# Mobile surgical navigation cart

## Who needs it
An integrator is fitting image-guided surgery into one hospital's theatres. The surgeon needs the navigation screen and its computer on a small cart beside the table. The tracking camera has its own stand.

## In use
- 12-inch-class touch screen and four quick keys, usable with gloves; 10 N of touch must not move the screen
- Screen height set by hand over at least 80 mm; once set, it holds when someone leans on the push handle with 250 N
- Screen face set anywhere from level to 65 degrees down, at every height
- Upright, visible storage for one pointer up to 270 mm long, 40 mm across and 0.5 kg, which comes apart for cleaning
- One person wheels it over level floors at about 2 km/h

## Size and strength
- In any setting no more than 850 mm long, 650 mm wide and 900 mm high
- No more than 33 kg; two people lift it into a car
- Each lifting point takes 295 N alone, the push handle 100 N fore and aft with the cart held, and the top 100 N
- Stands on a 10 degree slope, and against a push of 15 % of its weight (IEC 60601-1, 9.4.2.3)

## Site connections
- 230 V through an IEC C14 inlet, about 100 W
- Equipotential pin to DIN 42801
- Hospital network: M12 D-coded plug
- Camera: M12 Y-coded plug, Ethernet and 12 V at 1.5 A
- Electrical safety to IEC 60601-1

## Environment and service
- Indoors, IP20; wiped damp, never rinsed
- The integrator's technician reaches every plug with hand tools

## Volume and cost
- 20 a year
- Premium product: cost matters less than finish, stability and easy service

# The design

## Three loads that shape the cart

- **Leaning on the handle.** 250 N on the push handle must not shift the height that was set.
- **Pushing it over.** I take 31 kg (304 N) for the load cases, so the 15 % push is 46 N.
- **Touching the screen.** 10 N at the panel's far edge must not turn it.

## Heavy things low, and a tower that leans

Transformer, supply and computer go low in a narrow tower, and only display, controller and keys go into the panel. The tower leans 5.5 degrees toward the user. That carries the arm's pivot 50 mm forward (525.5 × sin 5.5°) and brings the weight about midway between front and rear castors. A milled wedge between legs and tower makes the angle.

Four splayed legs put 75 mm castors on a 490 mm wheelbase. The front pair has brakes. A wheel stopped dead at 1 m/s can lift the centre of gravity by 51 mm (v² / 2g). On 354 mm, with the rear wheel line only 118 mm behind the centre of gravity, 19 mm would tip the cart. So would a push of 14.7 % of its weight at the bar's top, where 15 % is required.

| Choice | Alternative, at the brief's limits | Why it loses |
|---|---|---|
| Steel front legs | Aluminium ones, about 3.7 kg lighter | Centre of gravity 392 mm up instead of 357, and 202 mm ahead of the rear wheel line instead of 213: a rise of 49 mm tips the cart, and the stop from 1 m/s gives 51; with steel ones it takes 59 |
| Computer in the tower | 1.8 kg in the panel, 175 mm from the tilt axis | Tilt load rises from 5.5 to 8.6 N m; at a friction of 0.2 the panel sinks by itself |
| Pin lock for height | Friction clamp on the same stay | Must hold about 1,320 N, so 2,640 N of pressure at a friction of 0.25 on two faces |
| Single arm | Parallelogram, which keeps the screen's angle | Second link and more pivots to wipe and pass cables through; without it the tilt must be reset and the lowered panel can't be set level, so the buyer decides |

## An arm that floats, then locks

The arm is a 50 × 20 × 2 mm tube. It turns through 35 degrees and lowers the push bar from 785 to 689 mm above the floor, in five positions.

A stay runs from the arm's head into the tower, through a swinging bronze trunnion. Behind the trunnion a spring gives 170 N with the arm up and 265 N with it down. At levers of 53 and 37 mm that is 9.0 and 9.7 N m, against an estimated load of 6 to 12 N m. A phenolic shoe adds 75 N of drag, which steadies the arm while it is unlocked.

Locking doesn't rely on friction. A sprung 4 mm hardened pin enters one of five holes in the stay's 8 mm index bar, and a knob on the tower's side draws it. The worst case is the lowest hole:

- Moment: 250 N × 185 mm + 12 N m = 58 N m
- Stay: 58 N m / 36.6 mm = about 1,590 N
- M5 thread: 1,590 / 14.2 mm² = 112 MPa
- Pin, after the spring's share: 1,320 / 25.1 mm² = 53 MPa in double shear

## One bar: handle and tilt axle

The push bar is a 40 × 15 mm oval, 392 mm long, held in a bent steel fork. The panel's two lugs turn on sleeves between the bar's middle and the fork's cheeks. Phenolic faces on both sides of each lug give the friction. Disc springs, hidden in the bar's ends, keep the pressure as the faces wear.

After the fork is drawn in, about 940 N presses each lug. Holding torque: 2 × 0.3 × 940 N × (14.0 + 8.4) mm = 12.6 N m. The panel needs 5.5 N m, which leaves 23 N for a finger on the far keys, 305 mm out. Dowels in curved slots limit the tilt.

## What 20 carts a year allow

No part earns a mould or die. Sheet is cut on a laser and folded, which asks for one gauge per piece and open corners. Blocks are milled, with rounded inner corners.

| Pieces | Material | Process |
|---|---|---|
| Front legs | mild steel S235 | saw, ball-mill, drill |
| Rear legs, arm tube, push bar | aluminium 6063-T6 profile | saw, mill or drill |
| Leg wedge, crossmember, clevis, arm head, lid, handles, panel's beam and nose | aluminium 6061-T6 | mill |
| Posts, trunnion ears | aluminium 6061-T6 | saw, drill |
| Side panels, covers, bands, rails, tray | aluminium 5052-H32 | laser, fold |
| Base plate | aluminium 5052-H32 | laser, mill |
| Fork | structural steel S355 | laser, fold, ream |
| Pivot sleeves, lock plunger | stainless steel 303 | turn |
| Stay rod, index bar | stainless steel 304 | thread; saw, tap, drill |
| Trunnion | phosphor bronze | mill |
| Friction faces, shoe | phenolic laminate | laser, mill |
| Instrument tube; cap | polycarbonate; acetal | saw; turn |

Side panels, posts and a 4.76 mm equipment plate form the frame. It is screwed, so everything inside can be reached.

## Mains, data and the moving cable

The C14 inlet has two fuses and a two-pole switch. It feeds a 300 VA medical isolation transformer and then a 12 V, 150 W supply. Computer and panel take 5.1 A and the camera 1.5 A: 6.6 A of the supply's 12.5 A. Each outlet has its own fuse, and the power board's three headers are of unlike types, so no lead fits the wrong one.

One USB-C lead takes power, video and touch data to the panel. It runs through the arm beside the earth wires. A saddle under the arm's head and a gland in the panel grip it at each end of a free loop, so movement doesn't pull on its plugs.

## Pointer storage

A clear tube of 58 mm bore stands upright on a foot behind the tower, inside a collar. It lifts out for cleaning. Its cap is vented. Clear height is 308 mm.

## Assembly and service

1. Screw side panels and posts to the base plate, then add wedge, legs and castors.
2. Fit the equipment plate with its units, then the crossmember with the trunnion.
3. Fit arm, leads, stay, spring and lock.
4. Fit front cover and band, then the rear rails with the sockets.
5. Build the tilt stack in the fork, then the panel on its lugs.
6. Close the panel with its tray, then fit rear covers, lid and tube.

For service, eight screws free the rear band and cover. Seven free the panel's tray, which carries nothing and uncovers the panel's plugs.

## Check against the brief

| Target | Verdict |
|---|---|
| 850 × 650 × 900 mm | Met: about 831 × 600 × 809 at the worst arm, tilt and castor positions, over the brake pedals |
| 33 kg | Met by estimate, 29 to 31 kg; to be weighed |
| 80 mm of height | Met: 96 mm |
| 250 N on the handle | Missed: it can shift the bar by the lock pin's play. Nor is strength shown in the lowest hole, where the arm's pivot sleeves see the most: 1,600 N × 8.5 mm / 81 mm³ = 168 MPa, and 303 yields from about 190. Their screws' preload must be added, and the sleeves probably need a stronger steel; proof test |
| Level to 65 degrees at every height | Missed: 0 to 75 degrees with the arm up, but no flatter than 35 degrees in the lowest hole |
| 10 N touch | Missed: the arm can shift within the lock pin's play. To be tested: the tilt holds at a friction of 0.3, but at 0.2 it gives way at (8.4 − 5.5) N m / 305 mm = 9.5 N, and would need stronger disc springs |
| 12-inch-class screen and four keys, gloved | Fitted, 12.1 inch; gloved use to be tested |
| Pointer | Met: 308 mm high, 51 mm clear beside the guide rod; 0.5 kg puts 5 N on four M4 screws, 0.14 MPa |
| 295 N per lifting handle | Met by calculation: about 16 MPa in its strap, and 295 × 31 / 522 = 18 MPa in the 6 mm lid between handle and posts; 6061-T6 takes about 240 |
| 100 N push; 100 N on top | To be tested; the lid is 3 mm at its thinnest |
| 10 degree slope | Tipping met by estimate: atan(180 / 357) = 27 degrees sideways, now the weakest way. Whether the brakes hold is open: with the front uphill, their castors may carry only (213 − 357 × tan 10°) / 490 = 31 % of the weight, and need a friction of tan 10° / 0.31 = 0.57. If they slip, the rear pair needs brakes too |
| 15 % push | Met by estimate: 304 N × 180 mm / 805 mm = 68 N tips it sideways at the bar's top, and 46 N is required |
| 2 km/h | Met by estimate: 4.8 J of motion against about 13 J to tip sideways |
| 100 W | To be measured; 79 W at 12 V before losses |
| Site connections | Met with standard fittings: C14, DIN 42801, M12 D, and M12 Y with 6 A for the camera's 1.5 A |
| IEC 60601-1 electrical safety | Earth and leakage to be tested |
| IP20, damp wiping | Wiping met; the seams are open, so no rinsing. IP20 to be tried with the 12.5 mm probe: vents (10 mm) and stay slot (11 mm) stop it, but the cable bush is 15 × 17 mm round its leads, and may need a plug |
| Plugs reached with hand tools | Met: 2 and 2.5 mm hex keys open panel and tower |
| Cost | Not costed |

Stability sets the wheelbase. At the worst height and tilt, the cart tips when its centre of gravity rises by 59 mm pushed, 54 mm pulled and 43 mm sideways: √(357² + 213²) − 357, and the same with 203 and 180. So it stays up in a dead stop from 1 m/s when pushed, but pulled it is too close to call (54 mm against 51), and sideways it stays up only from 0.9 m/s. These are estimates, and the stop is to be tried before release; if the cart tips, its castors must stand further out. The rear wheels stand out behind the pointer tube, where people step, so toe room has to be tried too.

The lock pin's 0.5 mm of play shows as 2 to 3 mm at the bar. The shoe's drag keeps it from rattling, but in the lowest hole that drag is only 75 N × 36.6 mm = 2.7 N m at the arm's pivot. A 10 N touch on the far keys gives about 4.2 N m there, and can take up the play. So that play must be taken out before release, and the far keys pressed with 10 N in all five holes. A closer hole alone won't do: 0.1 mm of play still shows as about 1 mm at the far keys. A tapered pin could wedge itself into the bar, but its taper has to be worked out, and tried for whether the knob still draws it after someone has leaned on the handle.

A level screen at every height needs the parallelogram before release, with a longer arm to keep the 80 mm of height, unless the buyer accepts 35 degrees in the lowest hole. Neither of these two changes is in the model yet: it still has the lock pin's play and the single arm.

design.py (build123d, millimetres) builds the pieces and their assembly, and ends with product, the parts list, where each made piece names the folder of its shop programs. Its other words: bodies: what moves as one, the first standing still; joins: how the copies of a body hold; joints: a tree, each at 0 in the pose drawn; stops: copies that meet at the end of a range; loops: pins that close a linkage; rolls: how it runs on the floor; springs: their two ends; cables: drawn only; order: each copy with the way it comes from, and how far; show: about six seconds of the product at work; along: threaded on before the wire is fixed; tube: a soft hose that may be pinched shut; carries: the load of its use; yearly: how many are made in a year; spec: the ratings, loads, sizes and flows of such a product; aside: pushed off its place meanwhile. Part 1 of 4:

FILE: design.py
"""Mobile navigation cart: a leaning tower on four castors, with a spring-balanced arm and a tilting touch panel."""

import math
from collections import namedtuple

from build123d import *


# ------------------------------------------------------------------ standards

PITCH = {3: 0.5, 4: 0.7, 5: 0.8, 6: 1.0, 8: 1.25, 10: 1.5}  # ISO 261 coarse
CLEARANCE = {3: 3.4, 4: 4.5, 5: 5.5, 6: 6.6, 8: 9.0}  # ISO 273 medium
SUNK_HEAD = 2.24  # ISO 10642: head diameter over thread diameter
SUNK_KEY = {3: 2, 4: 2.5, 5: 3, 6: 4, 8: 5}
CAP_HEAD = {3: (5.5, 2.5), 4: (7, 3), 5: (8.5, 4), 6: (10, 5)}  # ISO 4762: head, key
BUTTON_HEAD = {3: (5.7, 1.65, 2), 4: (7.6, 2.2, 2.5), 5: (9.5, 2.75, 3)}  # ISO 7380: head, height, key
NUT = {4: (7, 3.2), 6: (10, 5.2)}  # ISO 4032: across flats, height
THIN_NUT, LOCK_NUT = {5: (8, 2.5), 6: (10, 3)}, (8, 4.7, 1.5)  # ISO 4035; ISO 7040 M5, with the height of its nylon insert
WASHER, STAY_WASHER = (9, 4.3, 0.8), (10, 5.3, 1)  # ISO 7089 M4 and M5: outside, bore, thickness
LARGE_WASHER = {4: (12, 4.3, 1), 6: (18, 6.4, 1.6)}  # ISO 7093
LOCK_WASHER = {4: (7.6, 4.1, 0.9), 6: (11.8, 6.1, 1.6), 10: (18.1, 10.2, 2.2)}  # DIN 127 B, pressed flat
WAVE_WASHER = {3: (7, 3.2, 0.5), 4: (9, 4.3, 0.5)}  # DIN 137, pressed flat
CLINCH = {3: (4.2, 6.3, 1.5), 4: (5.4, 7.9, 2)}  # self-clinching nuts: shank, body, height
STANDOFF_D, STUD_D, STUD_L = 4.2, 4, 12  # self-clinching M3 standoffs and M4 studs
LEAD_IN = 0.4  # chamfer at the mouth of every reamed bore
EDGE_BREAK = 0.3  # on the cut edges that a hand meets: milled on blocks and plates, brushed on sheet and sawn ends
SKIN_T, RAIL_T, CHEEK_PLATE_T, PLATE_T, BASE_T = 1.52, 3.04, 3.42, 4.76, 9.53  # stock gauges
SKIN_R, RAIL_R, FORK_R = 1.52, 4, 6  # inside bend radii
SEAM = 1  # gap between two covers

# ------------------------------------------------------------------ castors and legs

WHEEL_D, WHEEL_W, HUB_D, AXLE_D = 75, 11, 63, 8
HOOD_W, HOOD_R, SOLE_Z, TRAIL = 24, 38, 82, 25
STEM_D, STEM_L = 10, 15  # M10 stem on a lock washer, in a blind thread
STEM_WASHER_T = LOCK_WASHER[STEM_D][2]
CASTOR_H = SOLE_Z - STEM_WASHER_T
AXLE_Z = WHEEL_D / 2 - CASTOR_H
PEDAL_AT, PEDAL_W, PEDAL_L, PEDAL_TRAVEL = (TRAIL + 28, AXLE_Z + 14), 22, 28, 15
FRONT_CASTOR, REAR_CASTOR = (330, 218), (-160, 209)
FRONT_SPLAY, REAR_SPLAY = 25.5, 145  # from +x
SWIVELS = (212, 320, 216, 245)  # where each castor trails: near front, far front, near rear, far rear
LEG_W, LEG_H, LEG_EDGE, LEG_SOLE = 52, 20, (5, 13), 24
LEG_UNDERCUT = 35  # slant of the end; "tip" runs from the castor to the end of the upper edges
LEG_LAND = 18  # height of the flat that seats under the wedge
FRONT_LEG = dict(tip=29, root=-400, land=-307, screws=(-340, -385))
REAR_LEG = dict(tip=45, root=-183, land=-104, screws=(-134, -170))
WEDGE_X, WEDGE_HALF, WEDGE_R = (-64, 44), 160, 12
WEDGE_WINDOW = (84, 72)  # between the roots of the front legs
WEDGE_Z = SOLE_Z + LEG_LAND
WEDGE_SCREWS = [(x, s * y) for x, y in ((22, 132), (-52, 78)) for s in (-1, 1)]

# ------------------------------------------------------------------ tower (its own frame: z = 0 under the base plate)

LEAN, TOWER_Z, WALL_H = 5.5, 116, 583
TOP_Z = BASE_T + WALL_H
KINK_Y, SIDE_Y = 103, 203  # half widths of the flat faces and of the tower
PLAN_Y, PLAN_R = 205, 3  # lid and base plate
PLAN_REAR, PLAN_FRONT = (-103, -75), (48, 73)  # x of the flat face and of the corner
BASE_EDGE_R = 2
BASE_POCKET, BASE_POCKET_X, BASE_POCKET_DEPTH, BASE_POCKET_R = (92, 136), -16, 5.5, 10  # from above, between the wedge's screws
VENT_X, VENT_SIZE, VENT_PITCH, VENTS = -83, (20, 10), 20, 9  # air comes in through the base plate
OUTLET_Z, OUTLET_SIZE, OUTLET_PITCH, OUTLET_SLOTS = 425, (38, 3), 7, 18  # and leaves behind the cylinder
POST, POST_Y, REAR_POST_X, FRONT_POST_X = 16, 177, -50, 32  # under the four lid screws
REAR_POST_W = 12  # across the tower; the rear posts carry only rails and lid
POST_Z, POST_L = BASE_T + SKIN_T, WALL_H - 2 * SKIN_T
SIDE_X, SIDE_LIP, SIDE_TAB = (-61, 58), 12, 38
DECK_X = FRONT_POST_X + POST / 2  # rear face of the equipment plate
DECK_HALF, DECK_Z, DECK_SCREWS_Z = POST_Y + POST / 2, (14, 496), (45, 255, 470)
DECK_WINDOW, DECK_WINDOW_AT = (115, 150), (-98, 370)
FACE_X = DECK_X + PLATE_T  # the front covers lie on this
CROSS_X, CROSS_Z, CROSS_SCREWS_Z = DECK_X - 8, (498, 590), (515, 560)
FRONT_X, REAR_X = FACE_X + SKIN_T, -101  # outside of the flat faces
FRONT_CORNER, REAR_CORNER, BAND_PROUD = 70, -73.5, 1.5
BAND_Z, COVER_Z = (10, 160), (160 + SEAM, 592)
TRIM_H, TRIM_L = 14, 30
COVER_SCREW_Y = 75
FRONT_BAND_SCREWS_Z, FRONT_COVER_SCREWS_Z = (35, 140), (185, 470, 575)
RAIL_H, RAILS_Z, RAIL_FOOT_Y, RAIL_FLAT_Y = 25, (42, 502), 158, 96
SOCKET_RAIL_H, SOCKET_Z, SOCKET_RAIL_SCREWS = 100, 188, (-40, 40)
RAIL_X = REAR_X + SKIN_T  # the rear covers lie on this
PIN_Y, SOCKETS_Y, INLET_Y = -52, (-20, 12), 55
SOCKET_WINDOW = (-68, 85, 218)  # y from, y to, top
LID_RIM, LID_RISE, LID_BEVEL = 10, 5, 23
LID_EDGE_RUN_OUT = 1  # the rim's upper chamfer runs out so far above it, through the bevel
LID_POCKET, LID_WALL, LID_POCKET_Y, LID_POCKET_R = 9, 14, 162, 9
LID_DISH, LID_DISH_X, LID_DISH_DEPTH = (98, 220), (PLAN_REAR[0] + PLAN_FRONT[0]) / 2, 12  # the pocket is deeper between the handles
LID_H = LID_RIM + LID_RISE
HANDLE_SPAN, HANDLE_W, HANDLE_H, HANDLE_T, HANDLE_R = 87, 46, 43, 7, 13.5
HANDLE_X, HANDLE_Y, HANDLE_SCREW_Y = -14, 146, 10

# ------------------------------------------------------------------ pivots (arm root and panel tilt share the bushes)

SLEEVE_D, SLEEVE_BORE, SLEEVE_PLAY, SLEEVE_EDGE = 10, 6.4, 0.03, 0.6
BUSH_D, BUSH_L = 12, 10  # ISO 3547 wrapped bush 10 x 12 x 10
WASHER_D, WASHER_T, WASHER_BORE, FRICTION_DISC_D, FRICTION_DISC_BORE = 22, 1, 10.3, 36, 18
# DIN 2093: outside, bore, thickness and height as pressed. Four nested pairs of the larger, at 57 % of their travel, give 1030 N a side, and 90 N of it draws in the fork.
TILT_SPRING, TILT_LAYERS, TILT_NESTED, CLAMP_SPRING = (12.5, 6.2, 0.7, 0.83), 4, 2, (8, 4.2, 0.3, 0.45)
TILT_SPRINGS, TILT_STACK_H = TILT_LAYERS * TILT_NESTED, TILT_LAYERS * (TILT_SPRING[3] + (TILT_NESTED - 1) * TILT_SPRING[2])
SHIM = (12, 6.1, 1)  # DIN 988, between the disc springs and the aluminium
TILT_SLEEVE_L, TILT_SEAT = 34, 6  # the sleeve is shorter than its room, so that the washers take all of the clamp

# ------------------------------------------------------------------ arm (its own frame: x along the tube from the pivot)

ARM_PIVOT, ARM_RISE, ARM_DROP = (64, 525.5), 49, 35  # from its highest the arm lowers the bar by 96 mm
ARM_W, ARM_H, ARM_WALL, ARM_EDGE_R, ARM_TAIL, MITRE_Z = 50, 20, 2, 2, -11, 595
ARM_L = (MITRE_Z - ARM_PIVOT[1]) / math.sin(math.radians(ARM_RISE))
# The tube's raw bore may be as small as 45.3 x 15.45, with round corners. The chamfered plugs clear that, and four screws draw each onto the lower wall
PLUG_W, PLUG_H, PLUG_EDGE, PLUG_RUN_OUT, TUBE_PIVOT_D = 45, 15.2, 1, 0.2, 11.2
PLUG_Z = (ARM_WALL - ARM_H / 2, ARM_WALL - ARM_H / 2 + PLUG_H)
ROOT_PLUG_END, HEAD_PLUG_START, PLUG_SCREWS_X, PLUG_SCREW_Y = 28, 58, (11, 22, 73, 90), 17
ROOT_DUCT_W, ROOT_DUCT_TOP, HEAD_DUCT_W, DUCT_TOP = 14, 4, 17, -1  # a USB-C plug passes through both plugs beside the earth wires
USB_Y, PANEL_WIRE_Y, ARM_WIRE_Y = -2.5, 2.5, 5.2  # the leads lie side by side in the arm
# The saddle's tongue stands in the head's cable way. Each lead lies in a groove of its own, which squeezes it against the roof by a sixth
SADDLE, SADDLE_X, SADDLE_SCREW_Y, SADDLE_TONGUE_W, SADDLE_GAP = (16, 44, 2.5), 110, 16, 16.6, 0.5
SADDLE_GROOVES = [(USB_Y, 4.76, 3.4), (PANEL_WIRE_Y, 3.18, 2)]  # place, width, and the room left under the roof
HEAD_X, HEAD_R, HEAD_RECESS = (122, 150), 8, (32, 1.5, 96)  # recess: width, depth, end
EAR_Y, ROOT_SEAT, ROOT_PLAY = ARM_W / 2 + 1, 8, 0.2
ROOT_SLEEVE_Y, THRUST_Y = PLUG_W / 2 - ROOT_SEAT, EAR_Y + BUSH_L + ROOT_PLAY
ROOT_SLEEVE_L = THRUST_Y - ROOT_SLEEVE_Y
CLEVIS_BACK, CLEVIS_WALL, CLEVIS_HALF, CLEVIS_NOSE = FACE_X - ARM_PIVOT[0], -16, 26, (12, 8)
CLEVIS_SCREW_Z, CLEVIS_STOP_Z, CLEVIS_R, CLEVIS_RELIEF = 17, 19, 8, 5
CLEVIS_LAND = 4  # the raised tube lies flat on a land of this width
CLEVIS_STOP_X = (CLEVIS_STOP_Z * math.cos(math.radians(ARM_RISE)) - ARM_H / 2) / math.sin(math.radians(ARM_RISE))
CLEVIS_STEP_X = CLEVIS_STOP_X + CLEVIS_LAND * math.cos(math.radians(ARM_RISE))
CABLE_SLOT, CABLE_SLOT_R, CABLE_SLOT_Z = (18, 20), 5, -13  # below the pivot
LINER_PLAY, LINER_WALL, LINER_FLANGE = 0.2, 1.3, (2, 1.5)

# ------------------------------------------------------------------ stay (its own frame: x along the rod from the trunnion)

STAY_Y, STAY_D, EYE_AT = -30, 5, (127, 602)
TRUNNION_AT, TRUNNION_X, TRUNNION_W, TRUNNION_H, TRUNNION_SPIGOT = (20, 567), (-21, 7), 25, 22, 3
TRUNNION_EAR, EAR_GAP, EAR_SCREW_Z, JOURNAL_D, JOURNAL_PLAY = (25, 9.5, 32), 0.2, 11, 12, 0.05
JOURNAL_Y = TRUNNION_W / 2 + TRUNNION_EAR[1]
# Two sprung screws press a shoe on the index bar with 150 N. Its drag of 75 N, 4 N m on the arm, steadies the unlocked arm
SHOE_X, SHOE_L, SHOE_W, SHOE_PLAY, SHOE_GAP, SHOE_SCREW_Y, SHOE_SPRINGS = -12, 10, 24, 0.1, 0.5, 7.5, 3
# A spring drives a hardened pin through the trunnion's journal and the index bar; a knob on the far side draws it.
LOCK_D, LOCK_L, LOCK_THREADS, LOCK_END, LOCK_ENGAGED, LOCK_TRAVEL = 6, 208, (11, 16), 0.7, 8, 13
PLUNGER_D, PLUNGER_L, PLUNGER_FLANGE, PLUNGER_EDGE, LOCK_PIN_SEAT = 9, 30, (14, 3), 0.6, 10
LOCK_COIL_D, LOCK_COIL_WIRE, LOCK_COIL_TURNS, LOCK_COIL_FREE = 12, 1, 14, 62  # 12 N shut, 19 N drawn
LOCK_COIL_FITTED = PLUNGER_L + LOCK_TRAVEL - PLUNGER_FLANGE[1]
KNOB_D, KNOB_H, KNOB_THREAD = 25, 22.5, 11  # DIN 319 C, tightened against a thin nut
GROMMET = (10, 7, 14, 2)  # hole, bore, flange, flange thickness; round the lock's spindle
STAY_REACH = math.dist(EYE_AT, TRUNNION_AT)
STAY_RISE = math.degrees(math.atan2(EYE_AT[1] - TRUNNION_AT[1], EYE_AT[0] - TRUNNION_AT[0]))
LOWERED_ROD = Vector(ARM_PIVOT) + (Vector(EYE_AT) - Vector(ARM_PIVOT)).rotate(Axis.Z, -ARM_DROP) - Vector(TRUNNION_AT)
STAY_SWING, STAY_STROKE = math.degrees(math.atan2(LOWERED_ROD.Y, LOWERED_ROD.X)) - STAY_RISE, LOWERED_ROD.length - STAY_REACH
STAY_L, STAY_THREADS, STAY_END, STAY_FRONT = 92, (14, 13), 0.5, STAY_REACH - 11
# Inside the tower the stay goes on as a thicker bar, with a cross hole for each of five heights. A buffer on its end is the lower stop
INDEX_D, INDEX_HOLES, INDEX_THREAD, INDEX_EDGE, STOP_D, BUFFER_T = 8, 5, 9, 0.5, 16, 2
INDEX_HOLE_D = 4.5  # the lock's pin drops in freely while the shoe holds the bar on the floor of its bore
INDEX_X = (TRUNNION_X[0] - TRUNNION_SPIGOT - STAY_STROKE - BUFFER_T, 17)
TAIL_L, TAIL_ENGAGED = 75, 7.5  # a stud in the bar's end carries the spring's guide
EYE_D, EYE_X = 9, (-19, 7)
STAY_SLOT_W, STAY_SLOT_Z = 11, 558
Shoulder = namedtuple("Shoulder", "d length thread thread_length neck head head_height key")
EYE_PIN = Shoulder(6, 20, 5, 9.5, 2.4, 10, 4.5, 3)  # ISO 7379
EYE_SEAT = 10  # so much of the pin's shoulder stands in the arm's head
COIL_D, COIL_WIRE, COIL_TURNS, COIL_FITTED, COIL_FREE = 23.5, 2.6, 15, 85, 135  # 170 N with the arm up, 265 N with it down
# The guide is a deep cup: the nut on its floor starts on the stud while the spring is still free, and sets the balance
GUIDE_D, GUIDE_L, GUIDE_BORE, GUIDE_CUP, GUIDE_FLOOR, GUIDE_FLANGE = 17, 42, 5.2, 13, 4, (24, 4)

# ------------------------------------------------------------------ fork and bar (their own frame: origin on the tilt axis)

TILT_AXIS, BAR_LEAN = (168, 688), 4
BAR_H, BAR_T, BAR_MIDDLE_L, BAR_END_L, BAR_CAP_T, BAR_CAP_R = 40, 15, 177, 81, 3, 2
BAR_BORE, BAR_BORE_DEPTH, BAR_CAP_SPIGOT = 13, 64, 7  # hides the friction screw
CAP_RING, CAP_RING_Z, CAP_GROOVE, CAP_PEG = (10, 1.5), -3.5, (10.5, 2), (3, 2)  # an O-ring holds the cap and a peg clocks it
DOWEL_D, DOWEL_L, DOWEL_R, DOWEL_DEPTH = 4, 40, 13.5, 9.5  # two hardened stop pins a side, ISO 8734, a slip fit shut in by the bar
PIVOT_DISC_D = 40
LUG_T, LUG_R, LUG_Z, LUG_SCREWS_Z = BUSH_L, 18, (-12, 21), (-4.5, 10.5)
DISC_Y = BAR_MIDDLE_L / 2
LUG_Y = DISC_Y + CHEEK_PLATE_T + WASHER_T
CHEEK_PLATE_Y = LUG_Y + LUG_T + WASHER_T
CHEEK_Y = CHEEK_PLATE_Y + CHEEK_PLATE_T
BAR_END_Y = CHEEK_Y + PLATE_T
FORK_X, FORK_Z, FORK_FLAT_Y, CHEEK_FOOT_Z = (-54, -13), -61, 89, -34
CHEEK_TOP, CHEEK_R = [(11, -6), (11, 10), (3, 20), (-5, 20)], 4
CHEEK_PLATE_Z, CHEEK_SCREWS = -28, [(-34, -22), (-12, -22)]  # their threads run out through the cheeks
FORK_SCREWS = [(x, y) for x in (-40, -28) for y in (-12, 12)]
FORK_SPREAD = 0.4  # degrees: each cheek stands 0.4 mm off the tilt's stack until the friction screw draws it in
CHEEK_PLATE_PLAY = 0.5  # round sleeve and dowels, which only the cheek locates

# ------------------------------------------------------------------ panel (its own frame: x from the tilt axis to the nose)

PANEL_DROP, TILT_RANGE = 12.5, (-18, 57)  # level to 75 degrees down
PANEL_HALF, PANEL_TOP, PANEL_BOTTOM, PANEL_EDGE_R = 186, 24, -13, 3
ROOT_X, KINK_X, CORNER_X, TIP_X, TIP_HALF, NOSE_SLOPE = 48, 241, 314, 339, 98, 15
GLASS_X, GLASS_T, GLASS_PLAY, TAPE_T, LEDGE, TAPE_SIDE = (75, 297), 3, 1, 1, 8, 5
LEDGE_Z = PANEL_TOP - GLASS_T - TAPE_T
FLOOR_Z, INNER_HALF = PANEL_BOTTOM + SKIN_T, PANEL_HALF - SKIN_T - 0.3
FRAME_HALF = INNER_HALF - CHEEK_PLATE_T  # root beam and nose stand between two rails, inside the tray's walls
RAIL_BEAM_SCREWS, RAIL_NOSE_SCREWS = [(57, -3), (57, 15), (76, 6)], [(293.5, 7.3), (293.5, 15.5)]
BEAM_WALL, BEAM_ROOF_Z, BEAM_ROOM_Y, BEAM_BOSS, BEAM_BOSSES_Y, BEAM_R = 5, 16, 165, (12, 12), (26, 80), 6.5
BOSS_X = ROOT_X + BEAM_BOSS[0] / 2
BEAM_SCREWS = [(BOSS_X, -y) for y in BEAM_BOSSES_Y] + [(77, s * 173) for s in (-1, 1)]
NOSE_POCKET, NOSE_POCKET_AT, NOSE_POCKET_R = (33, 94), (316.5, 55), 5  # up to the ledge's height
NAME_RECESS, NAME_RECESS_AT, NAME_RECESS_DEPTH, NAME_RECESS_R = (8, 66), (314, -61), 0.5, 2.5
NOSE_SCREWS_Y, NOSE_SCREW_S = (-110, 0, 110), 62  # along the slope from the kink
TRAY_BEND_END, TRAY_RELIEF, FLAP_HALF = 234, (2, 4.5), 184.1
KEY, KEY_PLAY, ROOT_KEYS, NOSE_KEYS = (8, 26), 0.2, (61, 122), (305.5, 164)
KEY_HEAD_T, KEY_STEM = 2, (6.6, 22)  # the head is bedded in silicone on a ledge, which takes the finger's push
KEY_ELECTRODE = (4, 19)  # an oval that stays 1.4 mm clear of the earthed bezel: 2.2 pF to it, and a finger adds 0.14
KEY_BOARD, KEY_POCKET, KEY_POCKET_R, KEY_PLUG_X = (26, 12, 1), (14, 30), 3.5, 8
KEY_NOTCH = (8, 16)  # width and top of the wire way out of the nose
KEY_Z = PANEL_TOP - 3
LCD, LCD_X, LCD_Z, LCD_SCREW_PITCH, LCD_THREAD = (204, 260.5, 8.4), 186, 11, 150, 3  # 12.1 inch module, with two M3 holes in each short side of its rim
CHASSIS_X, CHASSIS_Z, CHASSIS_WINDOW, CHASSIS_WINDOW_X = (95, 277), 6, (66, 140), 219
LCD_WASHER = (7, 3.2, 1)  # between rim and flange
CHASSIS_TOP, CHASSIS_HALF = CHASSIS_Z + SKIN_T, LCD[1] / 2 + LCD_WASHER[2] + SKIN_T
TONGUE_W, TONGUE_Y, TONGUE_END, TONGUE_PLAY, TONGUE_SCREWS_X = 16, BEAM_BOSSES_Y[1], 5, 2, (77, 294.5)  # its four tongues lie under root beam and nose
TAIL_AT, PANEL_EARTH_AT = (150, -145), (150, 70)  # the glass's tail, and the earth stud under the chassis
CONTROLLER, CONTROLLER_AT, CONTROLLER_POST = (80, 110, 1.6), (140, -60), 6  # it hangs under the chassis, sockets down
CONTROLLER_POSTS = [(CONTROLLER_AT[0] + i * 35, CONTROLLER_AT[1] + j * 50) for i in (-1, 1) for j in (-1, 1)]
CONTROLLER_Z = CHASSIS_TOP - CONTROLLER_POST - CONTROLLER[2]
HEADER_Z, PORT_X = CONTROLLER_Z - 2.5, 117
GLAND_AT, GLAND_HOLE = (74, sum(BEAM_BOSSES_Y) / 2), 20.3
GLAND_THREAD, GLAND_ACROSS, GLAND_H, GLAND_HEX, GLAND_NUT_T, GLAND_BORE = (20, 1.5, 7), 24, 24, 5.8, 3, 13.8  # IEC 62444 M20
ENTRY, ENTRY_PLAY = (44, 66), 0.5  # the gland's plate stays on the root beam when the tray comes off

# ------------------------------------------------------------------ instrument cylinder (upright: z = 0 under its foot)

VESSEL_AT = (-117.5, 404)
TUBE_D, TUBE_WALL, TUBE_L = 64, 3, 312
FOOT_D, FOOT_T, SPIGOT_D, SPIGOT_H = 65, 7, 56.4, 5
COLLAR_D, COLLAR_BORE, COLLAR_Z = 68, 65, (229, 302)
CAP_H, CAP_DEPTH, CAP_RECESS, CAP_EDGE_R = 24, 18, (56, 2), 2
CAP_HOLE, CAP_RING_PITCH, CAP_RINGS, CAP_TWIST = 1.6, 3.6, (5, 15, 15, 30, 30, 30, 30), 4  # vents in each ring; the rings are turned, so that they lie in spirals
CAP_NOTCH, CAP_NOTCH_X = (14, 18, 5), 29.5  # toward the tower: width, depth and corner radius
ROD_D, ROD_L, ROD_Y, ROD_DEPTH = 3, 250, 24, 8
CRADLE_Y, CRADLE_TOP, CRADLE_ARM_Z, CRADLE_HEEL_Z = 24, 299, 249, 10
CRADLE_WINDOW_X, CRADLE_TAIL_Z, CRADLE_SILL_Z = (30, 57.5), 178, {"near": 87, "far": 113}
CRADLE_BLOCK, CRADLE_BLOCKS_Z, CRADLE_SCREW_Y = (8, 30), (325, 555), 10
STIFFENER_L, STIFFENER_EARTH_Y = 190, -60  # inside the rear cover, behind each block

# ------------------------------------------------------------------ electrics in the tower

TRANSFORMER, TRANSFORMER_AT, TRANSFORMER_THREAD = (112, 58), (88, 68), 22  # low on the equipment plate, as far ahead of the rear castors as it goes
LEAD_BLOCK = (26, 18, 38)  # size, and distance from the bolt
COMPUTER, COMPUTER_AT, COMPUTER_FLANGE, COMPUTER_SCREWS = (160, 170, 52), (-66, 175), (12, 2), (172, 140)
COMPUTER_PORTS_Y, COMPUTER_PORT_X = (-2, -50, -95, -120), 14  # USB-C, 12 V, Ethernet for the network and for the camera
SUPPLY, SUPPLY_AT, SUPPLY_SCREWS, SUPPLY_STEP, TERMINAL_PITCH, TERMINALS = (159, 97, 30), (100, 210), (117, 77), 17, 9.5, 7
SUPPLY_SINK = 0.7  # its screws lie this far under the face, and enter it by 2
POWER_BOARD, POWER_BOARD_AT, POWER_BOARD_SCREWS, SPACER_L = (90, 56, 1.6), (100, 375), (80, 46), 6
POWER_IN, POWER_OUTS = (0, -19), [(24, 19), (-24, 19)]  # computer, camera
# Each header is of its own series, so that no lead fits another: Mega-Fit 23 A for the supply, JST VH 10 A for the computer, Micro-Fit 5 A for the camera
POWER_IN_PITCH, POWER_OUT_PITCHES = 5.7, (3.96, 3)
HEADER_PEGS = [(POWER_IN, 3, [(3.2, -6.2), (3.2, 6.2)]), (POWER_OUTS[1], 1.3, [(-4.5, 2), (4.5, 2)])]  # Mega-Fit and Micro-Fit: header, hole and places of its pegs
CLIPS, MAINS_CLIP = [(0, 362), (0, 435)], (33, 200)
CLIP_D, MAINS_CLIP_D, CLIP_T, CLIP_W, CLIP_HOLE_X = 3.5, 5, 1.2, 10, 12  # the smaller clips squeeze the USB-C lead
INLET_CUT, INLET_SCREW_Y, INLET_T, INLET_DEPTH = (27.5, 47.5), 20, 3, 24  # IEC 60320 C14 with switch and two fuses
SOCKET_HOLE, SOCKET_TAIL = 16.2, 15  # IEC 61076-2 M12, front mount
INLET_EARTH_AT, BOND_EARTH_AT, DECK_EARTH_AT, HEAD_EARTH_AT = (20, -32), (-32, 32), (40, 455), (-15, 1.5)
RING, RING_T, RING_SLEEVE, RING_AXIS = (8, 4.3, 7), 0.75, (4.3, 10), 1.65  # M4 crimp rings: outside, hole, neck
USB_PLUG, USB_GRIP = (8.25, 2.4, 6.65), (12, 6.4, 22)  # USB-C
DC_PLUG, DC_GRIP = (5.5, 9.5), (9, 22)  # barrel 5.5 x 2.5
LAN_PLUG, LAN_GRIP = (11.7, 8, 14), (13, 10, 22)  # RJ45
PORT_GRIP = 0.04  # the springs of a port press on its plug
WIRE_D, CABLE_D, LEAD_D = 2.4, 4, 1.6
ROCKER_THROW = 9  # degrees each way

# ------------------------------------------------------------------ frames

X, Y, Z = Vector(1, 0, 0), Vector(0, 1, 0), Vector(0, 0, 1)
SIDES = (-1, 1)  # near, far
LOW = (Align.CENTER, Align.CENTER, Align.MIN)
HIGH = (Align.CENTER, Align.CENTER, Align.MAX)
EarthPoint = namedtuple("EarthPoint", "seat rings lock top")


def facing(at, out, x_dir=None):
    """The place at a point whose z points along out."""
    return Plane(origin=at, z_dir=out, x_dir=x_dir).location


def point(frame, *at):
    return (frame * Pos(*at)).position


def way(frame, *along):
    return point(frame, *along) - frame.position


def on_axis(frame, side, y):
    """A place in a pivot's stack: z points outward along the frame's y, x along its z."""
    return frame * facing((0, side * y, 0), side * Y, Z)


def on_deck(y, z, x_dir=-Y, off=0):
    """A place on the rear face of the equipment plate."""
    return facing((DECK_X - off, y, z), -X, x_dir)


def on_rail(y):
    """A place on the outside of the socket rail."""
    return facing((RAIL_X, y, SOCKET_Z), -X, -Y)


def earth_stack(seat, *turns):
    """Places of washer, ring terminals, lock washer and nut or screw on an M4 earth point."""
    top = WASHER[2] + len(turns) * RING_T
    rings = [seat * Location((0, 0, WASHER[2] + k * RING_T), (0, 0, turn)) for k, turn in enumerate(turns)]
    return EarthPoint(seat, rings, seat * Pos(0, 0, top), seat * Pos(0, 0, top + LOCK_WASHER[4][2]))


def grid(size, at=(0, 0)):
    return [(at[0] + i * size[0] / 2, at[1] + j * size[1] / 2) for i in SIDES for j in SIDES]


TOWER = Location((0, 0, TOWER_Z), (0, LEAN, 0))
WEDGE = Pos(0, 0, WEDGE_Z)
FRONT_LEGS = [Location((FRONT_CASTOR[0], s * FRONT_CASTOR[1], SOLE_Z), (0, 0, s * FRONT_SPLAY)) for s in SIDES]
REAR_LEGS = [Location((REAR_CASTOR[0], s * REAR_CASTOR[1], SOLE_Z), (0, 0, s * REAR_SPLAY)) for s in SIDES]
CASTORS = [Location(leg.position - STEM_WASHER_T * Z, (0, 0, turn)) for leg, turn in zip(FRONT_LEGS + REAR_LEGS, SWIVELS)]
WHEELS = [castor * facing((TRAIL, s * (HOOD_W / 2 + 0.3), AXLE_Z), s * Y) for castor in CASTORS for s in SIDES]
PEDALS = [castor * Pos(PEDAL_AT[0], 0, PEDAL_AT[1]) for castor in CASTORS[:2]]
LID = TOWER * Pos(0, 0, TOP_Z)
HANDLES = [Pos(HANDLE_X, s * HANDLE_Y, LID_H) for s in SIDES]
CLEVIS = TOWER * Pos(ARM_PIVOT[0], 0, ARM_PIVOT[1])
ARM = CLEVIS * Rot(0, -ARM_RISE, 0)
STAY = TOWER * Location((TRUNNION_AT[0], STAY_Y, TRUNNION_AT[1]), (0, -STAY_RISE, 0))
EAR_MIDDLES_Y = [STAY_Y + s * (TRUNNION_W / 2 + EAR_GAP + TRUNNION_EAR[1] / 2) for s in SIDES]
FORK = TOWER * Pos(TILT_AXIS[0], 0, TILT_AXIS[1])
BAR = FORK * Rot(0, BAR_LEAN, 0)
PANEL = FORK * Rot(0, PANEL_DROP, 0)
SLOPE = Location((KINK_X, 0, PANEL_BOTTOM), (0, -NOSE_SLOPE, 0))  # outside of the tray's flap, in the panel's frame
VESSEL = Pos(VESSEL_AT[0], 0, VESSEL_AT[1])
KEYS = [(x, s * y) for x, y in (ROOT_KEYS, NOSE_KEYS) for s in SIDES]
KEY_BOARDS = [PANEL * facing((x, y, KEY_Z), -Z, -y * Y) for x, y in KEYS]
SUPPLY_PLACE = TOWER * on_deck(*SUPPLY_AT, Z)
POWER_BOARD_PLACE = TOWER * on_deck(*POWER_BOARD_AT, off=SPACER_L)
COMPUTER_PORTS = [TOWER * facing((COMPUTER_PORT_X, y, COMPUTER_AT[1] + COMPUTER[1] / 2), Z, Y) for y in COMPUTER_PORTS_Y]
CONTROLLER_PORT = facing((PORT_X, CONTROLLER_AT[1] + CONTROLLER[1] / 2, HEADER_Z), Y, X)  # in the panel's frame
GLAND = PANEL * facing((*GLAND_AT, PANEL_BOTTOM), -Z, X)
LOCK = STAY * facing((0, JOURNAL_Y + EAR_GAP, 0), Y, X)  # on the far ear's outer face
LOCK_GUIDE_Y = EAR_MIDDLES_Y[1] + TRUNNION_EAR[1] + PLUNGER_L + LOCK_TRAVEL
LOCK_SPINDLE, LOCK_SPRING_SEAT = (LOCK * Pos(0, 0, z) for z in (PLUNGER_L - LOCK_ENGAGED, PLUNGER_FLANGE[1]))
KNOB_PLACE = LOCK_SPINDLE * Pos(0, 0, LOCK_L - KNOB_THREAD + 1)
TRANSFORMER_PLACE = TOWER * on_deck(*TRANSFORMER_AT)
CLIP_PLACES = [*(TOWER * on_deck(*at) for at in CLIPS), TOWER * on_deck(*MAINS_CLIP, Y)]
PIN_SEAT = TOWER * facing((RAIL_X + RAIL_T, PIN_Y, SOCKET_Z), X, Z)
INLET_EARTH = earth_stack(TOWER * facing((RAIL_X + RAIL_T, INLET_EARTH_AT[0], SOCKET_Z + INLET_EARTH_AT[1]), X, Y), 0)
DECK_EARTH = earth_stack(TOWER * on_deck(*DECK_EARTH_AT, Z), -45, 0)
COVER_EARTH = earth_stack(TOWER * facing((RAIL_X + PLATE_T, STIFFENER_EARTH_Y, CRADLE_BLOCKS_Z[0]), X, Z), 0)
PANEL_EARTH = earth_stack(PANEL * facing((*PANEL_EARTH_AT, CHASSIS_Z), -Z, -X), 0)
BOND_EARTH = earth_stack(TOWER * facing((RAIL_X + RAIL_T, BOND_EARTH_AT[0], SOCKET_Z + BOND_EARTH_AT[1]), X, Z), 90, 0)
HEAD_EARTH = earth_stack(ARM * facing((HEAD_PLUG_START, *HEAD_EARTH_AT), -X, Y), 0)
EARTH_STUDS = [(INLET_EARTH, RAIL_T), (DECK_EARTH, PLATE_T), (COVER_EARTH, PLATE_T), (PANEL_EARTH, SKIN_T), (BOND_EARTH, RAIL_T)]  # each with its sheet
EARTH_POINTS = [earth for earth, _ in EARTH_STUDS] + [HEAD_EARTH]
TOWER_IN_ARM = ARM.inverse() * TOWER
DOWELS_AT = [point(Rot(0, BAR_LEAN, 0), 0, 0, s * DOWEL_R) for s in SIDES]

# ------------------------------------------------------------------ hole tables, each in its piece's frame
# kind: "clear" and "sunk" pass a screw of size d; "tap" is blind, with depth the length of its thread;
# "tap through"

Bore = namedtuple("Bore", "kind d at along depth")


def moved(bores, frame, kind, depth, start=0):
    """The holes that meet these in the next piece, whose face lies start further along them."""
    return [Bore(kind, b.d, point(frame, *(Vector(b.at) + b.along * start)), way(frame, *b.along), depth) for b in bores]


def leg_screws(leg):
    return [Bore("sunk", 8, (x, 0, 0), Z, LEG_H) for x in leg["screws"]]


HERE = Location()
CASTOR_BORE = [Bore("tap", STEM_D, (0, 0, 0), Z, STEM_L - STEM_WASHER_T + 2.3)]
BASE_WEDGE_BORES = [Bore("clear", 6, (x, y, BASE_T), -Z, BASE_T) for x, y in WEDGE_SCREWS]
BASE_POST_BORES = [Bore("sunk", 6, (x, s * POST_Y, 0), Z, BASE_T) for x in (REAR_POST_X, FRONT_POST_X) for s in SIDES]
WEDGE_LEG_BORES = [b for legs, leg in ((FRONT_LEGS, FRONT_LEG), (REAR_LEGS, REAR_LEG)) for place in legs for b in moved(leg_screws(leg), WEDGE.inverse() * place, "tap through", 22, LEG_LAND)]
WEDGE_TOP_BORES = moved(BASE_WEDGE_BORES, WEDGE.inverse() * TOWER, "tap through", 22, BASE_T)
POST_END_BORES = [Bore("tap", 6, (0, 0, 0), Z, 16), Bore("tap", 5, (0, 0, POST_L), -Z, 15)]
FRONT_POST_BORES = [Bore("tap through", 5, (POST / 2, 0, z - POST_Z), -X, POST) for z in DECK_SCREWS_Z + CROSS_SCREWS_Z]
REAR_POST_BORES = [Bore("tap through", 4, (-POST / 2, 0, z - POST_Z), X, POST) for z in (*RAILS_Z, *(SOCKET_Z + z for z in SOCKET_RAIL_SCREWS))]
FRONT_BAND_BORES = [Bore("clear", 4, (FRONT_X, s * COVER_SCREW_Y, z), -X, SKIN_T) for z in FRONT_BAND_SCREWS_Z for s in SIDES]
FRONT_COVER_BORES = [Bore("clear", 4, (FRONT_X, s * COVER_SCREW_Y, z), -X, SKIN_T) for z in FRONT_COVER_SCREWS_Z for s in SIDES]
REAR_BAND_BORES = [Bore("clear", 4, (REAR_X, s * COVER_SCREW_Y, z), X, SKIN_T) for z in (RAILS_Z[0], SOCKET_Z + SOCKET_RAIL_SCREWS[0]) for s in SIDES]
REAR_COVER_BORES = [Bore("clear", 4, (REAR_X, s * COVER_SCREW_Y, z), X, SKIN_T) for z in (SOCKET_Z + SOCKET_RAIL_SCREWS[1], RAILS_Z[1]) for s in SIDES]
CRADLE_BORES = [Bore("clear", 4, (RAIL_X, s * CRADLE_SCREW_Y, z), -X, SKIN_T) for z in CRADLE_BLOCKS_Z for s in SIDES]
CRADLE_BLOCK_BORES = [Bore("tap through", 4, (0, s * CRADLE_SCREW_Y, 0), -X, CRADLE_BLOCK[0]) for s in SIDES]
STIFFENER_BORES = [*(Bore("clear", 4, (0, s * CRADLE_SCREW_Y, 0), X, PLATE_T) for s in SIDES), Bore("drill", STUD_D, (0, STIFFENER_EARTH_Y, 0), X, PLATE_T)]
INLET_BORES = [Bore("drill", CLINCH[3][0], (RAIL_X, INLET_Y + s * INLET_SCREW_Y, 0), X, RAIL_T) for s in SIDES]
RAIL_EARTH_BORES = [Bore("drill", STUD_D, (RAIL_X, *at), X, RAIL_T) for at in (INLET_EARTH_AT, BOND_EARTH_AT)]
DECK_POST_BORES = [Bore("sunk", 5, (FACE_X, s * POST_Y, z), -X, PLATE_T) for z in DECK_SCREWS_Z for s in SIDES]
DECK_SUPPLY_BORES = [Bore("sunk", 3, (FACE_X - SUPPLY_SINK, y, z), -X, PLATE_T) for y, z in grid(SUPPLY_SCREWS[::-1], SUPPLY_AT)]
DECK_COMPUTER_BORES = [Bore("tap through", 4, (DECK_X, y, z), X, PLATE_T) for y, z in grid(COMPUTER_SCREWS, COMPUTER_AT)]
DECK_BOARD_BORES = [Bore("tap through", 3, (DECK_X, y, z), X, PLATE_T) for y, z in grid(POWER_BOARD_SCREWS, POWER_BOARD_AT)]
DECK_CLIP_BORES = [Bore("tap through", 4, point(TOWER.inverse() * clip, CLIP_HOLE_X, 0, 0), X, PLATE_T) for clip in CLIP_PLACES]
DECK_EARTH_BORE = [Bore("drill", STUD_D, (DECK_X, *DECK_EARTH_AT), X, PLATE_T)]
DECK_TRANSFORMER_BORE = [Bore("sunk", 6, (FACE_X, *TRANSFORMER_AT), -X, PLATE_T)]
DECK_BORES = DECK_POST_BORES + DECK_SUPPLY_BORES + DECK_COMPUTER_BORES + DECK_BOARD_BORES + DECK_CLIP_BORES + DECK_EARTH_BORE + DECK_TRANSFORMER_BORE + moved(FRONT_BAND_BORES + FRONT_COVER_BORES[:4], HERE, "tap through", PLATE_T, SKIN_T)
CROSS_POST_BORES = [Bore("sunk", 5, (FACE_X, s * POST_Y, z), -X, FACE_X - CROSS_X) for z in CROSS_SCREWS_Z for s in SIDES]
CROSS_CLEVIS_BORES = [Bore("clear", 5, (CROSS_X, y, z), X, FACE_X - CROSS_X) for y, z in grid((2 * EAR_Y + BUSH_L, 2 * CLEVIS_SCREW_Z), (0, ARM_PIVOT[1]))]
CROSS_EAR_BORES = [Bore("sunk", 4, (FACE_X, y, TRUNNION_AT[1] + s * EAR_SCREW_Z), -X, FACE_X - CROSS_X) for y in (*EAR_MIDDLES_Y, LOCK_GUIDE_Y) for s in SIDES]
CROSS_BORES = CROSS_POST_BORES + CROSS_CLEVIS_BORES + CROSS_EAR_BORES + moved(FRONT_COVER_BORES[4:], HERE, "tap through", FACE_X - CROSS_X, SKIN_T)
LID_POST_BORES = [Bore("clear", 5, (x, s * POST_Y, LID_H), -Z, LID_H) for x in (REAR_POST_X, FRONT_POST_X) for s in SIDES]
HANDLE_BORES = [Bore("tap", 3, (x, y, 0), Z, 9) for x, y in grid((HANDLE_SPAN - HANDLE_T, 2 * HANDLE_SCREW_Y))]
LID_HANDLE_BORES = [b for place in HANDLES for b in moved(HANDLE_BORES, place, "clear", LID_H - LID_POCKET, LID_POCKET - LID_H)]
CLEVIS_BUSH_BORES = [Bore("ream", BUSH_D, (0, s * (EAR_Y + BUSH_L), 0), -s * Y, BUSH_L) for s in SIDES]
CLEVIS_BACK_BORES = moved(CROSS_CLEVIS_BORES, CLEVIS.inverse() * TOWER, "tap", 14, FACE_X - CROSS_X)
TUBE_PIVOT_BORES = [Bore("drill", TUBE_PIVOT_D, (0, s * ARM_W / 2, 0), -s * Y, ARM_WALL) for s in SIDES]
TUBE_PLUG_BORES = [Bore("clear", 5, (x, s * PLUG_SCREW_Y, -ARM_H / 2), Z, ARM_WALL) for x in PLUG_SCREWS_X for s in SIDES]
ROOT_PLUG_PIVOT_BORES = {s: [Bore("ream", SLEEVE_D, (0, s * PLUG_W / 2, 0), -s * Y, ROOT_SEAT), Bore("tap through", 6, (0, s * PLUG_W / 2, 0), -s * Y, (PLUG_W - ROOT_DUCT_W) / 2)] for s in SIDES}
ROOT_PLUG_BORES, HEAD_PLUG_BORES = moved(TUBE_PLUG_BORES[:4], HERE, "tap through", PLUG_H, ARM_WALL), moved(TUBE_PLUG_BORES[4:], HERE, "tap", 9.5, ARM_WALL)
HEAD_EYE_AT = point(TOWER_IN_ARM, EYE_AT[0], -ARM_W / 2, EYE_AT[1])
HEAD_EYE_BORES = [Bore("ream", EYE_PIN.d, HEAD_EYE_AT, Y, EYE_SEAT), Bore("tap", EYE_PIN.thread, HEAD_EYE_AT, Y, EYE_SEAT + EYE_PIN.thread_length + 2)]
HEAD_EARTH_BORE = [Bore("tap", 4, (HEAD_PLUG_START, *HEAD_EARTH_AT), X, 7)]
SADDLE_BORES = [Bore("clear", 3, (SADDLE_X, s * SADDLE_SCREW_Y, PLUG_Z[0] - SADDLE[2]), Z, SADDLE[2]) for s in SIDES]
HEAD_SADDLE_BORES = moved(SADDLE_BORES, HERE, "tap", 8, SADDLE[2])
FORK_BASE_BORES = [Bore("sunk", 4, (x, y, FORK_Z + PLATE_T), -Z, PLATE_T) for x, y in FORK_SCREWS]
HEAD_TOP_BORES = moved(FORK_BASE_BORES, ARM.inverse() * FORK, "tap", 9, PLATE_T)
EYE_BORES = [Bore("tap", STAY_D, (EYE_X[0], 0, 0), X, 10), Bore("ream", EYE_PIN.d + 0.03, (0, -EYE_D / 2, 0), Y, EYE_D)]
INDEX_END_BORES = [Bore("tap", STAY_D, (x, 0, 0), -s * X, INDEX_THREAD) for x, s in zip(INDEX_X, SIDES)]
INDEX_PIN_BORES = [Bore("drill", INDEX_HOLE_D, (-k * STAY_STROKE / (INDEX_HOLES - 1), INDEX_D / 2, 0), -Y, INDEX_D) for k in range(INDEX_HOLES)]
PLUNGER_BORES = [Bore("ream", DOWEL_D - 0.02, (0, 0, 0), Z, LOCK_PIN_SEAT + 1), Bore("tap", LOCK_D, (0, 0, PLUNGER_L), -Z, LOCK_ENGAGED + 2)]
TRUNNION_LOCK_BORE = [Bore("ream", DOWEL_D + 0.03, (0, JOURNAL_Y, 0), -Y, DOWEL_L - LOCK_PIN_SEAT + 2)]
TRUNNION_BAR_BORE = [Bore("drill", INDEX_D + 0.1, (TRUNNION_X[0] - TRUNNION_SPIGOT, 0, 0), X, TRUNNION_X[1] - TRUNNION_X[0] + TRUNNION_SPIGOT)]
SHOE_BORES = [Bore("clear", 4, (SHOE_X, s * SHOE_SCREW_Y, TRUNNION_H / 2), -Z, TRUNNION_H / 2 - SHOE_GAP) for s in SIDES]

TRUNNION_SHOE_BORES = moved(SHOE_BORES, HERE, "tap through", TRUNNION_H / 2 - SHOE_GAP, TRUNNION_H / 2 + SHOE_GAP)
EAR_FOOT_BORES = [Bore("tap", 4, (CROSS_X - TRUNNION_AT[0], 0, s * EAR_SCREW_Z), -X, 9) for s in SIDES]
TRUNNION_EAR_BORES = [Bore("ream", JOURNAL_D, (0, -TRUNNION_EAR[1] / 2, 0), Y, TRUNNION_EAR[1]), *EAR_FOOT_BORES]
LOCK_GUIDE_BORES = [Bore("drill", LOCK_D + 0.5, (0, -TRUNNION_EAR[1] / 2, 0), Y, TRUNNION_EAR[1]), *EAR_FOOT_BORES]
PIVOT_DISC_BORES = [Bore("ream", SLEEVE_D, (0, 0, CHEEK_PLATE_T), -Z, CHEEK_PLATE_T), *(Bore("drill", DOWEL_D + 0.1, (s * DOWEL_R, 0, CHEEK_PLATE_T), -Z, CHEEK_PLATE_T) for s in SIDES)]
BAR_MIDDLE_BORES = [b for s in SIDES for b in (Bore("tap", 6, (0, 0, s * DISC_Y), -s * Z, 22), Bore("ream", SLEEVE_D, (0, 0, s * DISC_Y), -s * Z, TILT_SEAT),
                                               *(Bore("ream", DOWEL_D + 0.03, (k * DOWEL_R, 0, s * DISC_Y), -s * Z, DOWEL_DEPTH) for k in SIDES))]
BAR_END_INNER_BORES = [Bore("clear", 6, (0, 0, 0), Z, BAR_END_L - BAR_BORE_DEPTH), Bore("ream", SLEEVE_D, (0, 0, 0), Z, TILT_SEAT), *(Bore("drill", DOWEL_D + 0.1, (s * DOWEL_R, 0, 0), Z, DOWEL_DEPTH) for s in SIDES)]
BAR_END_OUTER_BORES = [Bore("drill", BAR_BORE - 0.2, (0, 0, BAR_END_L), -Z, BAR_BORE_DEPTH), Bore("ream", BAR_BORE, (0, 0, BAR_END_L), -Z, BAR_CAP_SPIGOT + 2)]
BAR_END_PEG_BORE = [Bore("drill", CAP_PEG[0] + 0.2, (DOWEL_R, 0, BAR_END_L), -Z, CAP_PEG[1] + 1)]
LUG_BUSH_BORE = [Bore("ream", BUSH_D, (0, -LUG_T / 2, 0), Y, LUG_T)]
LUG_END_BORES = [Bore("tap", 5, (ROOT_X, 0, z), -X, 13) for z in LUG_SCREWS_Z]
BEAM_LUG_BORES = [Bore("clear", 5, (ROOT_X + BEAM_WALL, s * (LUG_Y + LUG_T / 2), z), -X, BEAM_WALL) for s in SIDES for z in LUG_SCREWS_Z]
TRAY_BEAM_BORES = [Bore("clear", 3, (x, y, PANEL_BOTTOM), Z, SKIN_T) for x, y in BEAM_SCREWS]
TRAY_NOSE_BORES = moved([Bore("clear", 3, (NOSE_SCREW_S, y, 0), Z, SKIN_T) for y in NOSE_SCREWS_Y], SLOPE, "clear", SKIN_T)
BEAM_TRAY_BORES, NOSE_TRAY_BORES = (moved(bores, HERE, "tap", 8, SKIN_T) for bores in (TRAY_BEAM_BORES, TRAY_NOSE_BORES))
ENTRY_BORES = [Bore("clear", 3, (BOSS_X, y, PANEL_BOTTOM), Z, SKIN_T) for y in BEAM_BOSSES_Y]
CHASSIS_TONGUE_BORES = [Bore("clear", 3, (x, s * TONGUE_Y, CHASSIS_Z), Z, SKIN_T) for x in TONGUE_SCREWS_X for s in SIDES]
BEAM_ENTRY_BORES, BEAM_CHASSIS_BORES, NOSE_CHASSIS_BORES = (moved(bores, HERE, "tap", 8, SKIN_T) for bores in (ENTRY_BORES, CHASSIS_TONGUE_BORES[:2], CHASSIS_TONGUE_BORES[2:]))
CHASSIS_LCD_BORES = [Bore("clear", 3, (x, y, LCD_Z + LCD[2] / 2), -math.copysign(1, y) * Y, SKIN_T) for x, y in grid((LCD_SCREW_PITCH, 2 * CHASSIS_HALF), (LCD_X, 0))]
CHASSIS_CLINCH_BORES = [Bore("drill", d, (*at, CHASSIS_Z), Z, SKIN_T) for d, places in ((STANDOFF_D, CONTROLLER_POSTS), (STUD_D, [PANEL_EARTH_AT])) for at in places]
LCD_BORES = moved(CHASSIS_LCD_BORES, Pos(-LCD_X, 0, -LCD_Z), "drill", LCD_THREAD, SKIN_T + LCD_WASHER[2])
FOOT_ROD_BORE = [Bore("drill", ROD_D + 0.1, (0, ROD_Y, FOOT_T + SPIGOT_H), -Z, ROD_DEPTH)]
CAP_HOLES = [(0, 0)] + [tuple((k * CAP_RING_PITCH * X).rotate(Axis.Z, k * CAP_TWIST + 360 * i / count))[:2] for k, count in enumerate(CAP_RINGS, 1) for i in range(count)]


def rail_foot_bores(heights):
    return [Bore("clear", 4, (REAR_POST_X - POST / 2 - RAIL_T, s * POST_Y, z), X, RAIL_T) for z in heights for s in SIDES]


def rail_cover_bores(heights):
    return [Bore("drill", CLINCH[4][0], (RAIL_X, s * COVER_SCREW_Y, z), X, RAIL_T) for z in heights for s in SIDES]


def panel_rail_bores(side, d, places):
    return [Bore("sunk", d, (x, side * INNER_HALF, z), -side * Y, CHEEK_PLATE_T) for x, z in places]


def pivot_bores(side, y, depth, play=0):
    """Sleeve and dowel holes through a cheek or its plate, from the outer face at y."""
    return [Bore("drill" if play else "ream", SLEEVE_D + play, (0, side * y, 0), -side * Y, depth), *(Bore("drill", DOWEL_D + (play or 0.1), at + side * y * Y, -side * Y, depth) for at in DOWELS_AT)]


def cheek_screw_bores(side):
    return [Bore("sunk", 3, (x, side * CHEEK_PLATE_Y, z), side * Y, CHEEK_PLATE_T) for x, z in CHEEK_SCREWS]


RAIL_BEAM_BORES, RAIL_NOSE_BORES = ({s: panel_rail_bores(s, d, places) for s in SIDES} for d, places in ((4, RAIL_BEAM_SCREWS), (3, RAIL_NOSE_SCREWS)))
BEAM_RAIL_BORES, NOSE_RAIL_BORES = ([b for s in SIDES for b in moved(bores[s], HERE, "tap", depth, CHEEK_PLATE_T)] for bores, depth in ((RAIL_BEAM_BORES, 10), (RAIL_NOSE_BORES, 8)))
FORK_CHEEK_BORES = [b for s in SIDES for b in pivot_bores(s, BAR_END_Y, PLATE_T) + moved(cheek_screw_bores(s), HERE, "tap through", PLATE_T, CHEEK_PLATE_T)]

# ------------------------------------------------------------------ features that many pieces share


def core_depth(bore):
    """How deep a blind thread's core hole goes: its tap needs room under the tip."""
    return bore.depth + (1.6 if bore.d == STEM_D else 3) * PITCH[bore.d]


def holes(bores):
    """Cuts a table of holes into the part that is being built."""
    for bore in bores:
        with Locations(facing(bore.at, bore.along)):
            d = CLEARANCE[bore.d] if bore.kind in ("clear", "sunk") else bore.d
            Cylinder(d / 2, bore.depth, align=LOW, mode=Mode.SUBTRACT)
            if bore.kind == "tap":
                Cylinder((d - PITCH[d]) / 2, core_depth(bore), align=LOW, mode=Mode.SUBTRACT)
            if bore.kind in ("sunk", "ream"):
                mouth = SUNK_HEAD * bore.d / 2 if bore.kind == "sunk" else d / 2 + LEAD_IN
                with Locations((0, 0, -1)):
                    Cone(mouth + 1, 0, mouth + 1, align=LOW, mode=Mode.SUBTRACT)


def seats(frame, bores, above=0):
    """Where the screws of these holes bear, on something of that thickness."""
    return [frame * facing(Vector(b.at) - b.along * above, -b.along) for b in bores]


def beside(points, distance):
    """The line that runs at a distance to the left of these points, with mitred corners."""
    points = [Vector(p) for p in points]
    normals = [Z.cross(b - a).normalized() for a, b in zip(points, points[1:])]
    pairs = zip(normals[:1] + normals, normals + normals[-1:])
    return [p + (m + n) * (distance / (1 + m.dot(n))) for p, (m, n) in zip(points, pairs)]


def folded(points, thickness, radius):
    """Section of bent sheet: one face follows the points, and the metal lies to their left."""
    face, back = [Vector(p) for p in points], beside(points, thickness)
    with BuildSketch() as section:
        with BuildLine():
            Polyline(*face, *back[::-1], close=True)
        make_face()
        for k in range(1, len(face) - 1):
            turns_left = (face[k] - face[k - 1]).cross(face[k + 1] - face[k]).Z > 0
            for corner, outside in ((face[k], turns_left), (back[k], not turns_left)):
                fillet(section.vertices().sort_by_distance(corner)[0], radius + thickness * outside)
    return section.sketch


def cut_edges(sheet):
    """The edges along the cuts of a thin sheet piece, on both of its faces."""
    def across(edge):
        return math.isclose(edge.length, SKIN_T, abs_tol=0.001)
    cuts = sheet.faces().filter_by(lambda face: any(map(across, face.edges())))
    return [edge for edge in cuts.edges() if not across(edge)]


def outline(points, radius=0, corners=None):
    """A polygon, with all its corners or the listed ones rounded."""
    with BuildSketch() as shape:
        Polygon(*points, align=None)
        if radius:
            fillet([shape.vertices().sort_by_distance(Vector(points[k]))[0] for k in corners or range(len(points))], radius)
    return shape.sketch


def block(x, y, z, mode=Mode.ADD):
    """A box between two values of x, y and z."""
    with Locations((min(x), min(y), min(z))):
        Box(abs(x[1] - x[0]), abs(y[1] - y[0]), abs(z[1] - z[0]), align=Align.MIN, mode=mode)


def ring(outside, bore, height, edge=0):
    with BuildPart() as part:
        Cylinder(outside / 2, height, align=LOW)
        if edge:
            chamfer(part.edges().filter_by(GeomType.CIRCLE), edge)
        Hole(bore / 2)
    return part.part


def rod(d, length, edge):
    with BuildPart() as part:
        Cylinder(d / 2, length, align=LOW)
        chamfer(part.edges().filter_by(GeomType.CIRCLE), edge)
    return part.part


def side_plane(y):
    """Sketches on it are drawn in x and z, and extrude toward -y."""
    return Plane.XZ.offset(-y)


# ------------------------------------------------------------------ base


def leg_section():
    """The legs' section, across and up: a crown, two upright edges and a sole."""
    with BuildSketch() as section:
        with BuildLine():
            Polyline((-LEG_W / 2, LEG_EDGE[1]), (-LEG_W / 2, LEG_EDGE[0]), (-LEG_SOLE / 2, 0), (LEG_SOLE / 2, 0), (LEG_W / 2, LEG_EDGE[0]), (LEG_W / 2, LEG_EDGE[1]))
            ThreePointArc((LEG_W / 2, LEG_EDGE[1]), (0, LEG_H), (-LEG_W / 2, LEG_EDGE[1]))
        make_face()
        fillet(section.vertices().filter_by_position(Axis.Y, 1, LEG_H), 1.5)
    return section.sketch


def leg(sizes):
    with BuildPart() as part:
        extrude(Plane.YZ.offset(sizes["root"]) * leg_section(), amount=sizes["tip"] + LEG_H - sizes["root"], dir=X)
        split(bisect_by=Plane(Location((sizes["tip"], 0, LEG_EDGE[1]), (0, 90 + LEG_UNDERCUT, 0))), keep=Keep.BOTTOM)
        block((sizes["root"], sizes["land"]), (-LEG_W, LEG_W), (LEG_LAND, LEG_H + 1), Mode.SUBTRACT)
        root, *_, tip = part.faces().sort_by(Axis.X)
        chamfer(root.edges() + tip.edges(), EDGE_BREAK)
        holes(leg_screws(sizes) + CASTOR_BORE)
    return part.part


def make_front_leg():
    """Of steel: low and far ahead of the rear castors, the front legs keep the cart from going over backward."""
    return leg(FRONT_LEG)


def make_rear_leg():
    return leg(REAR_LEG)
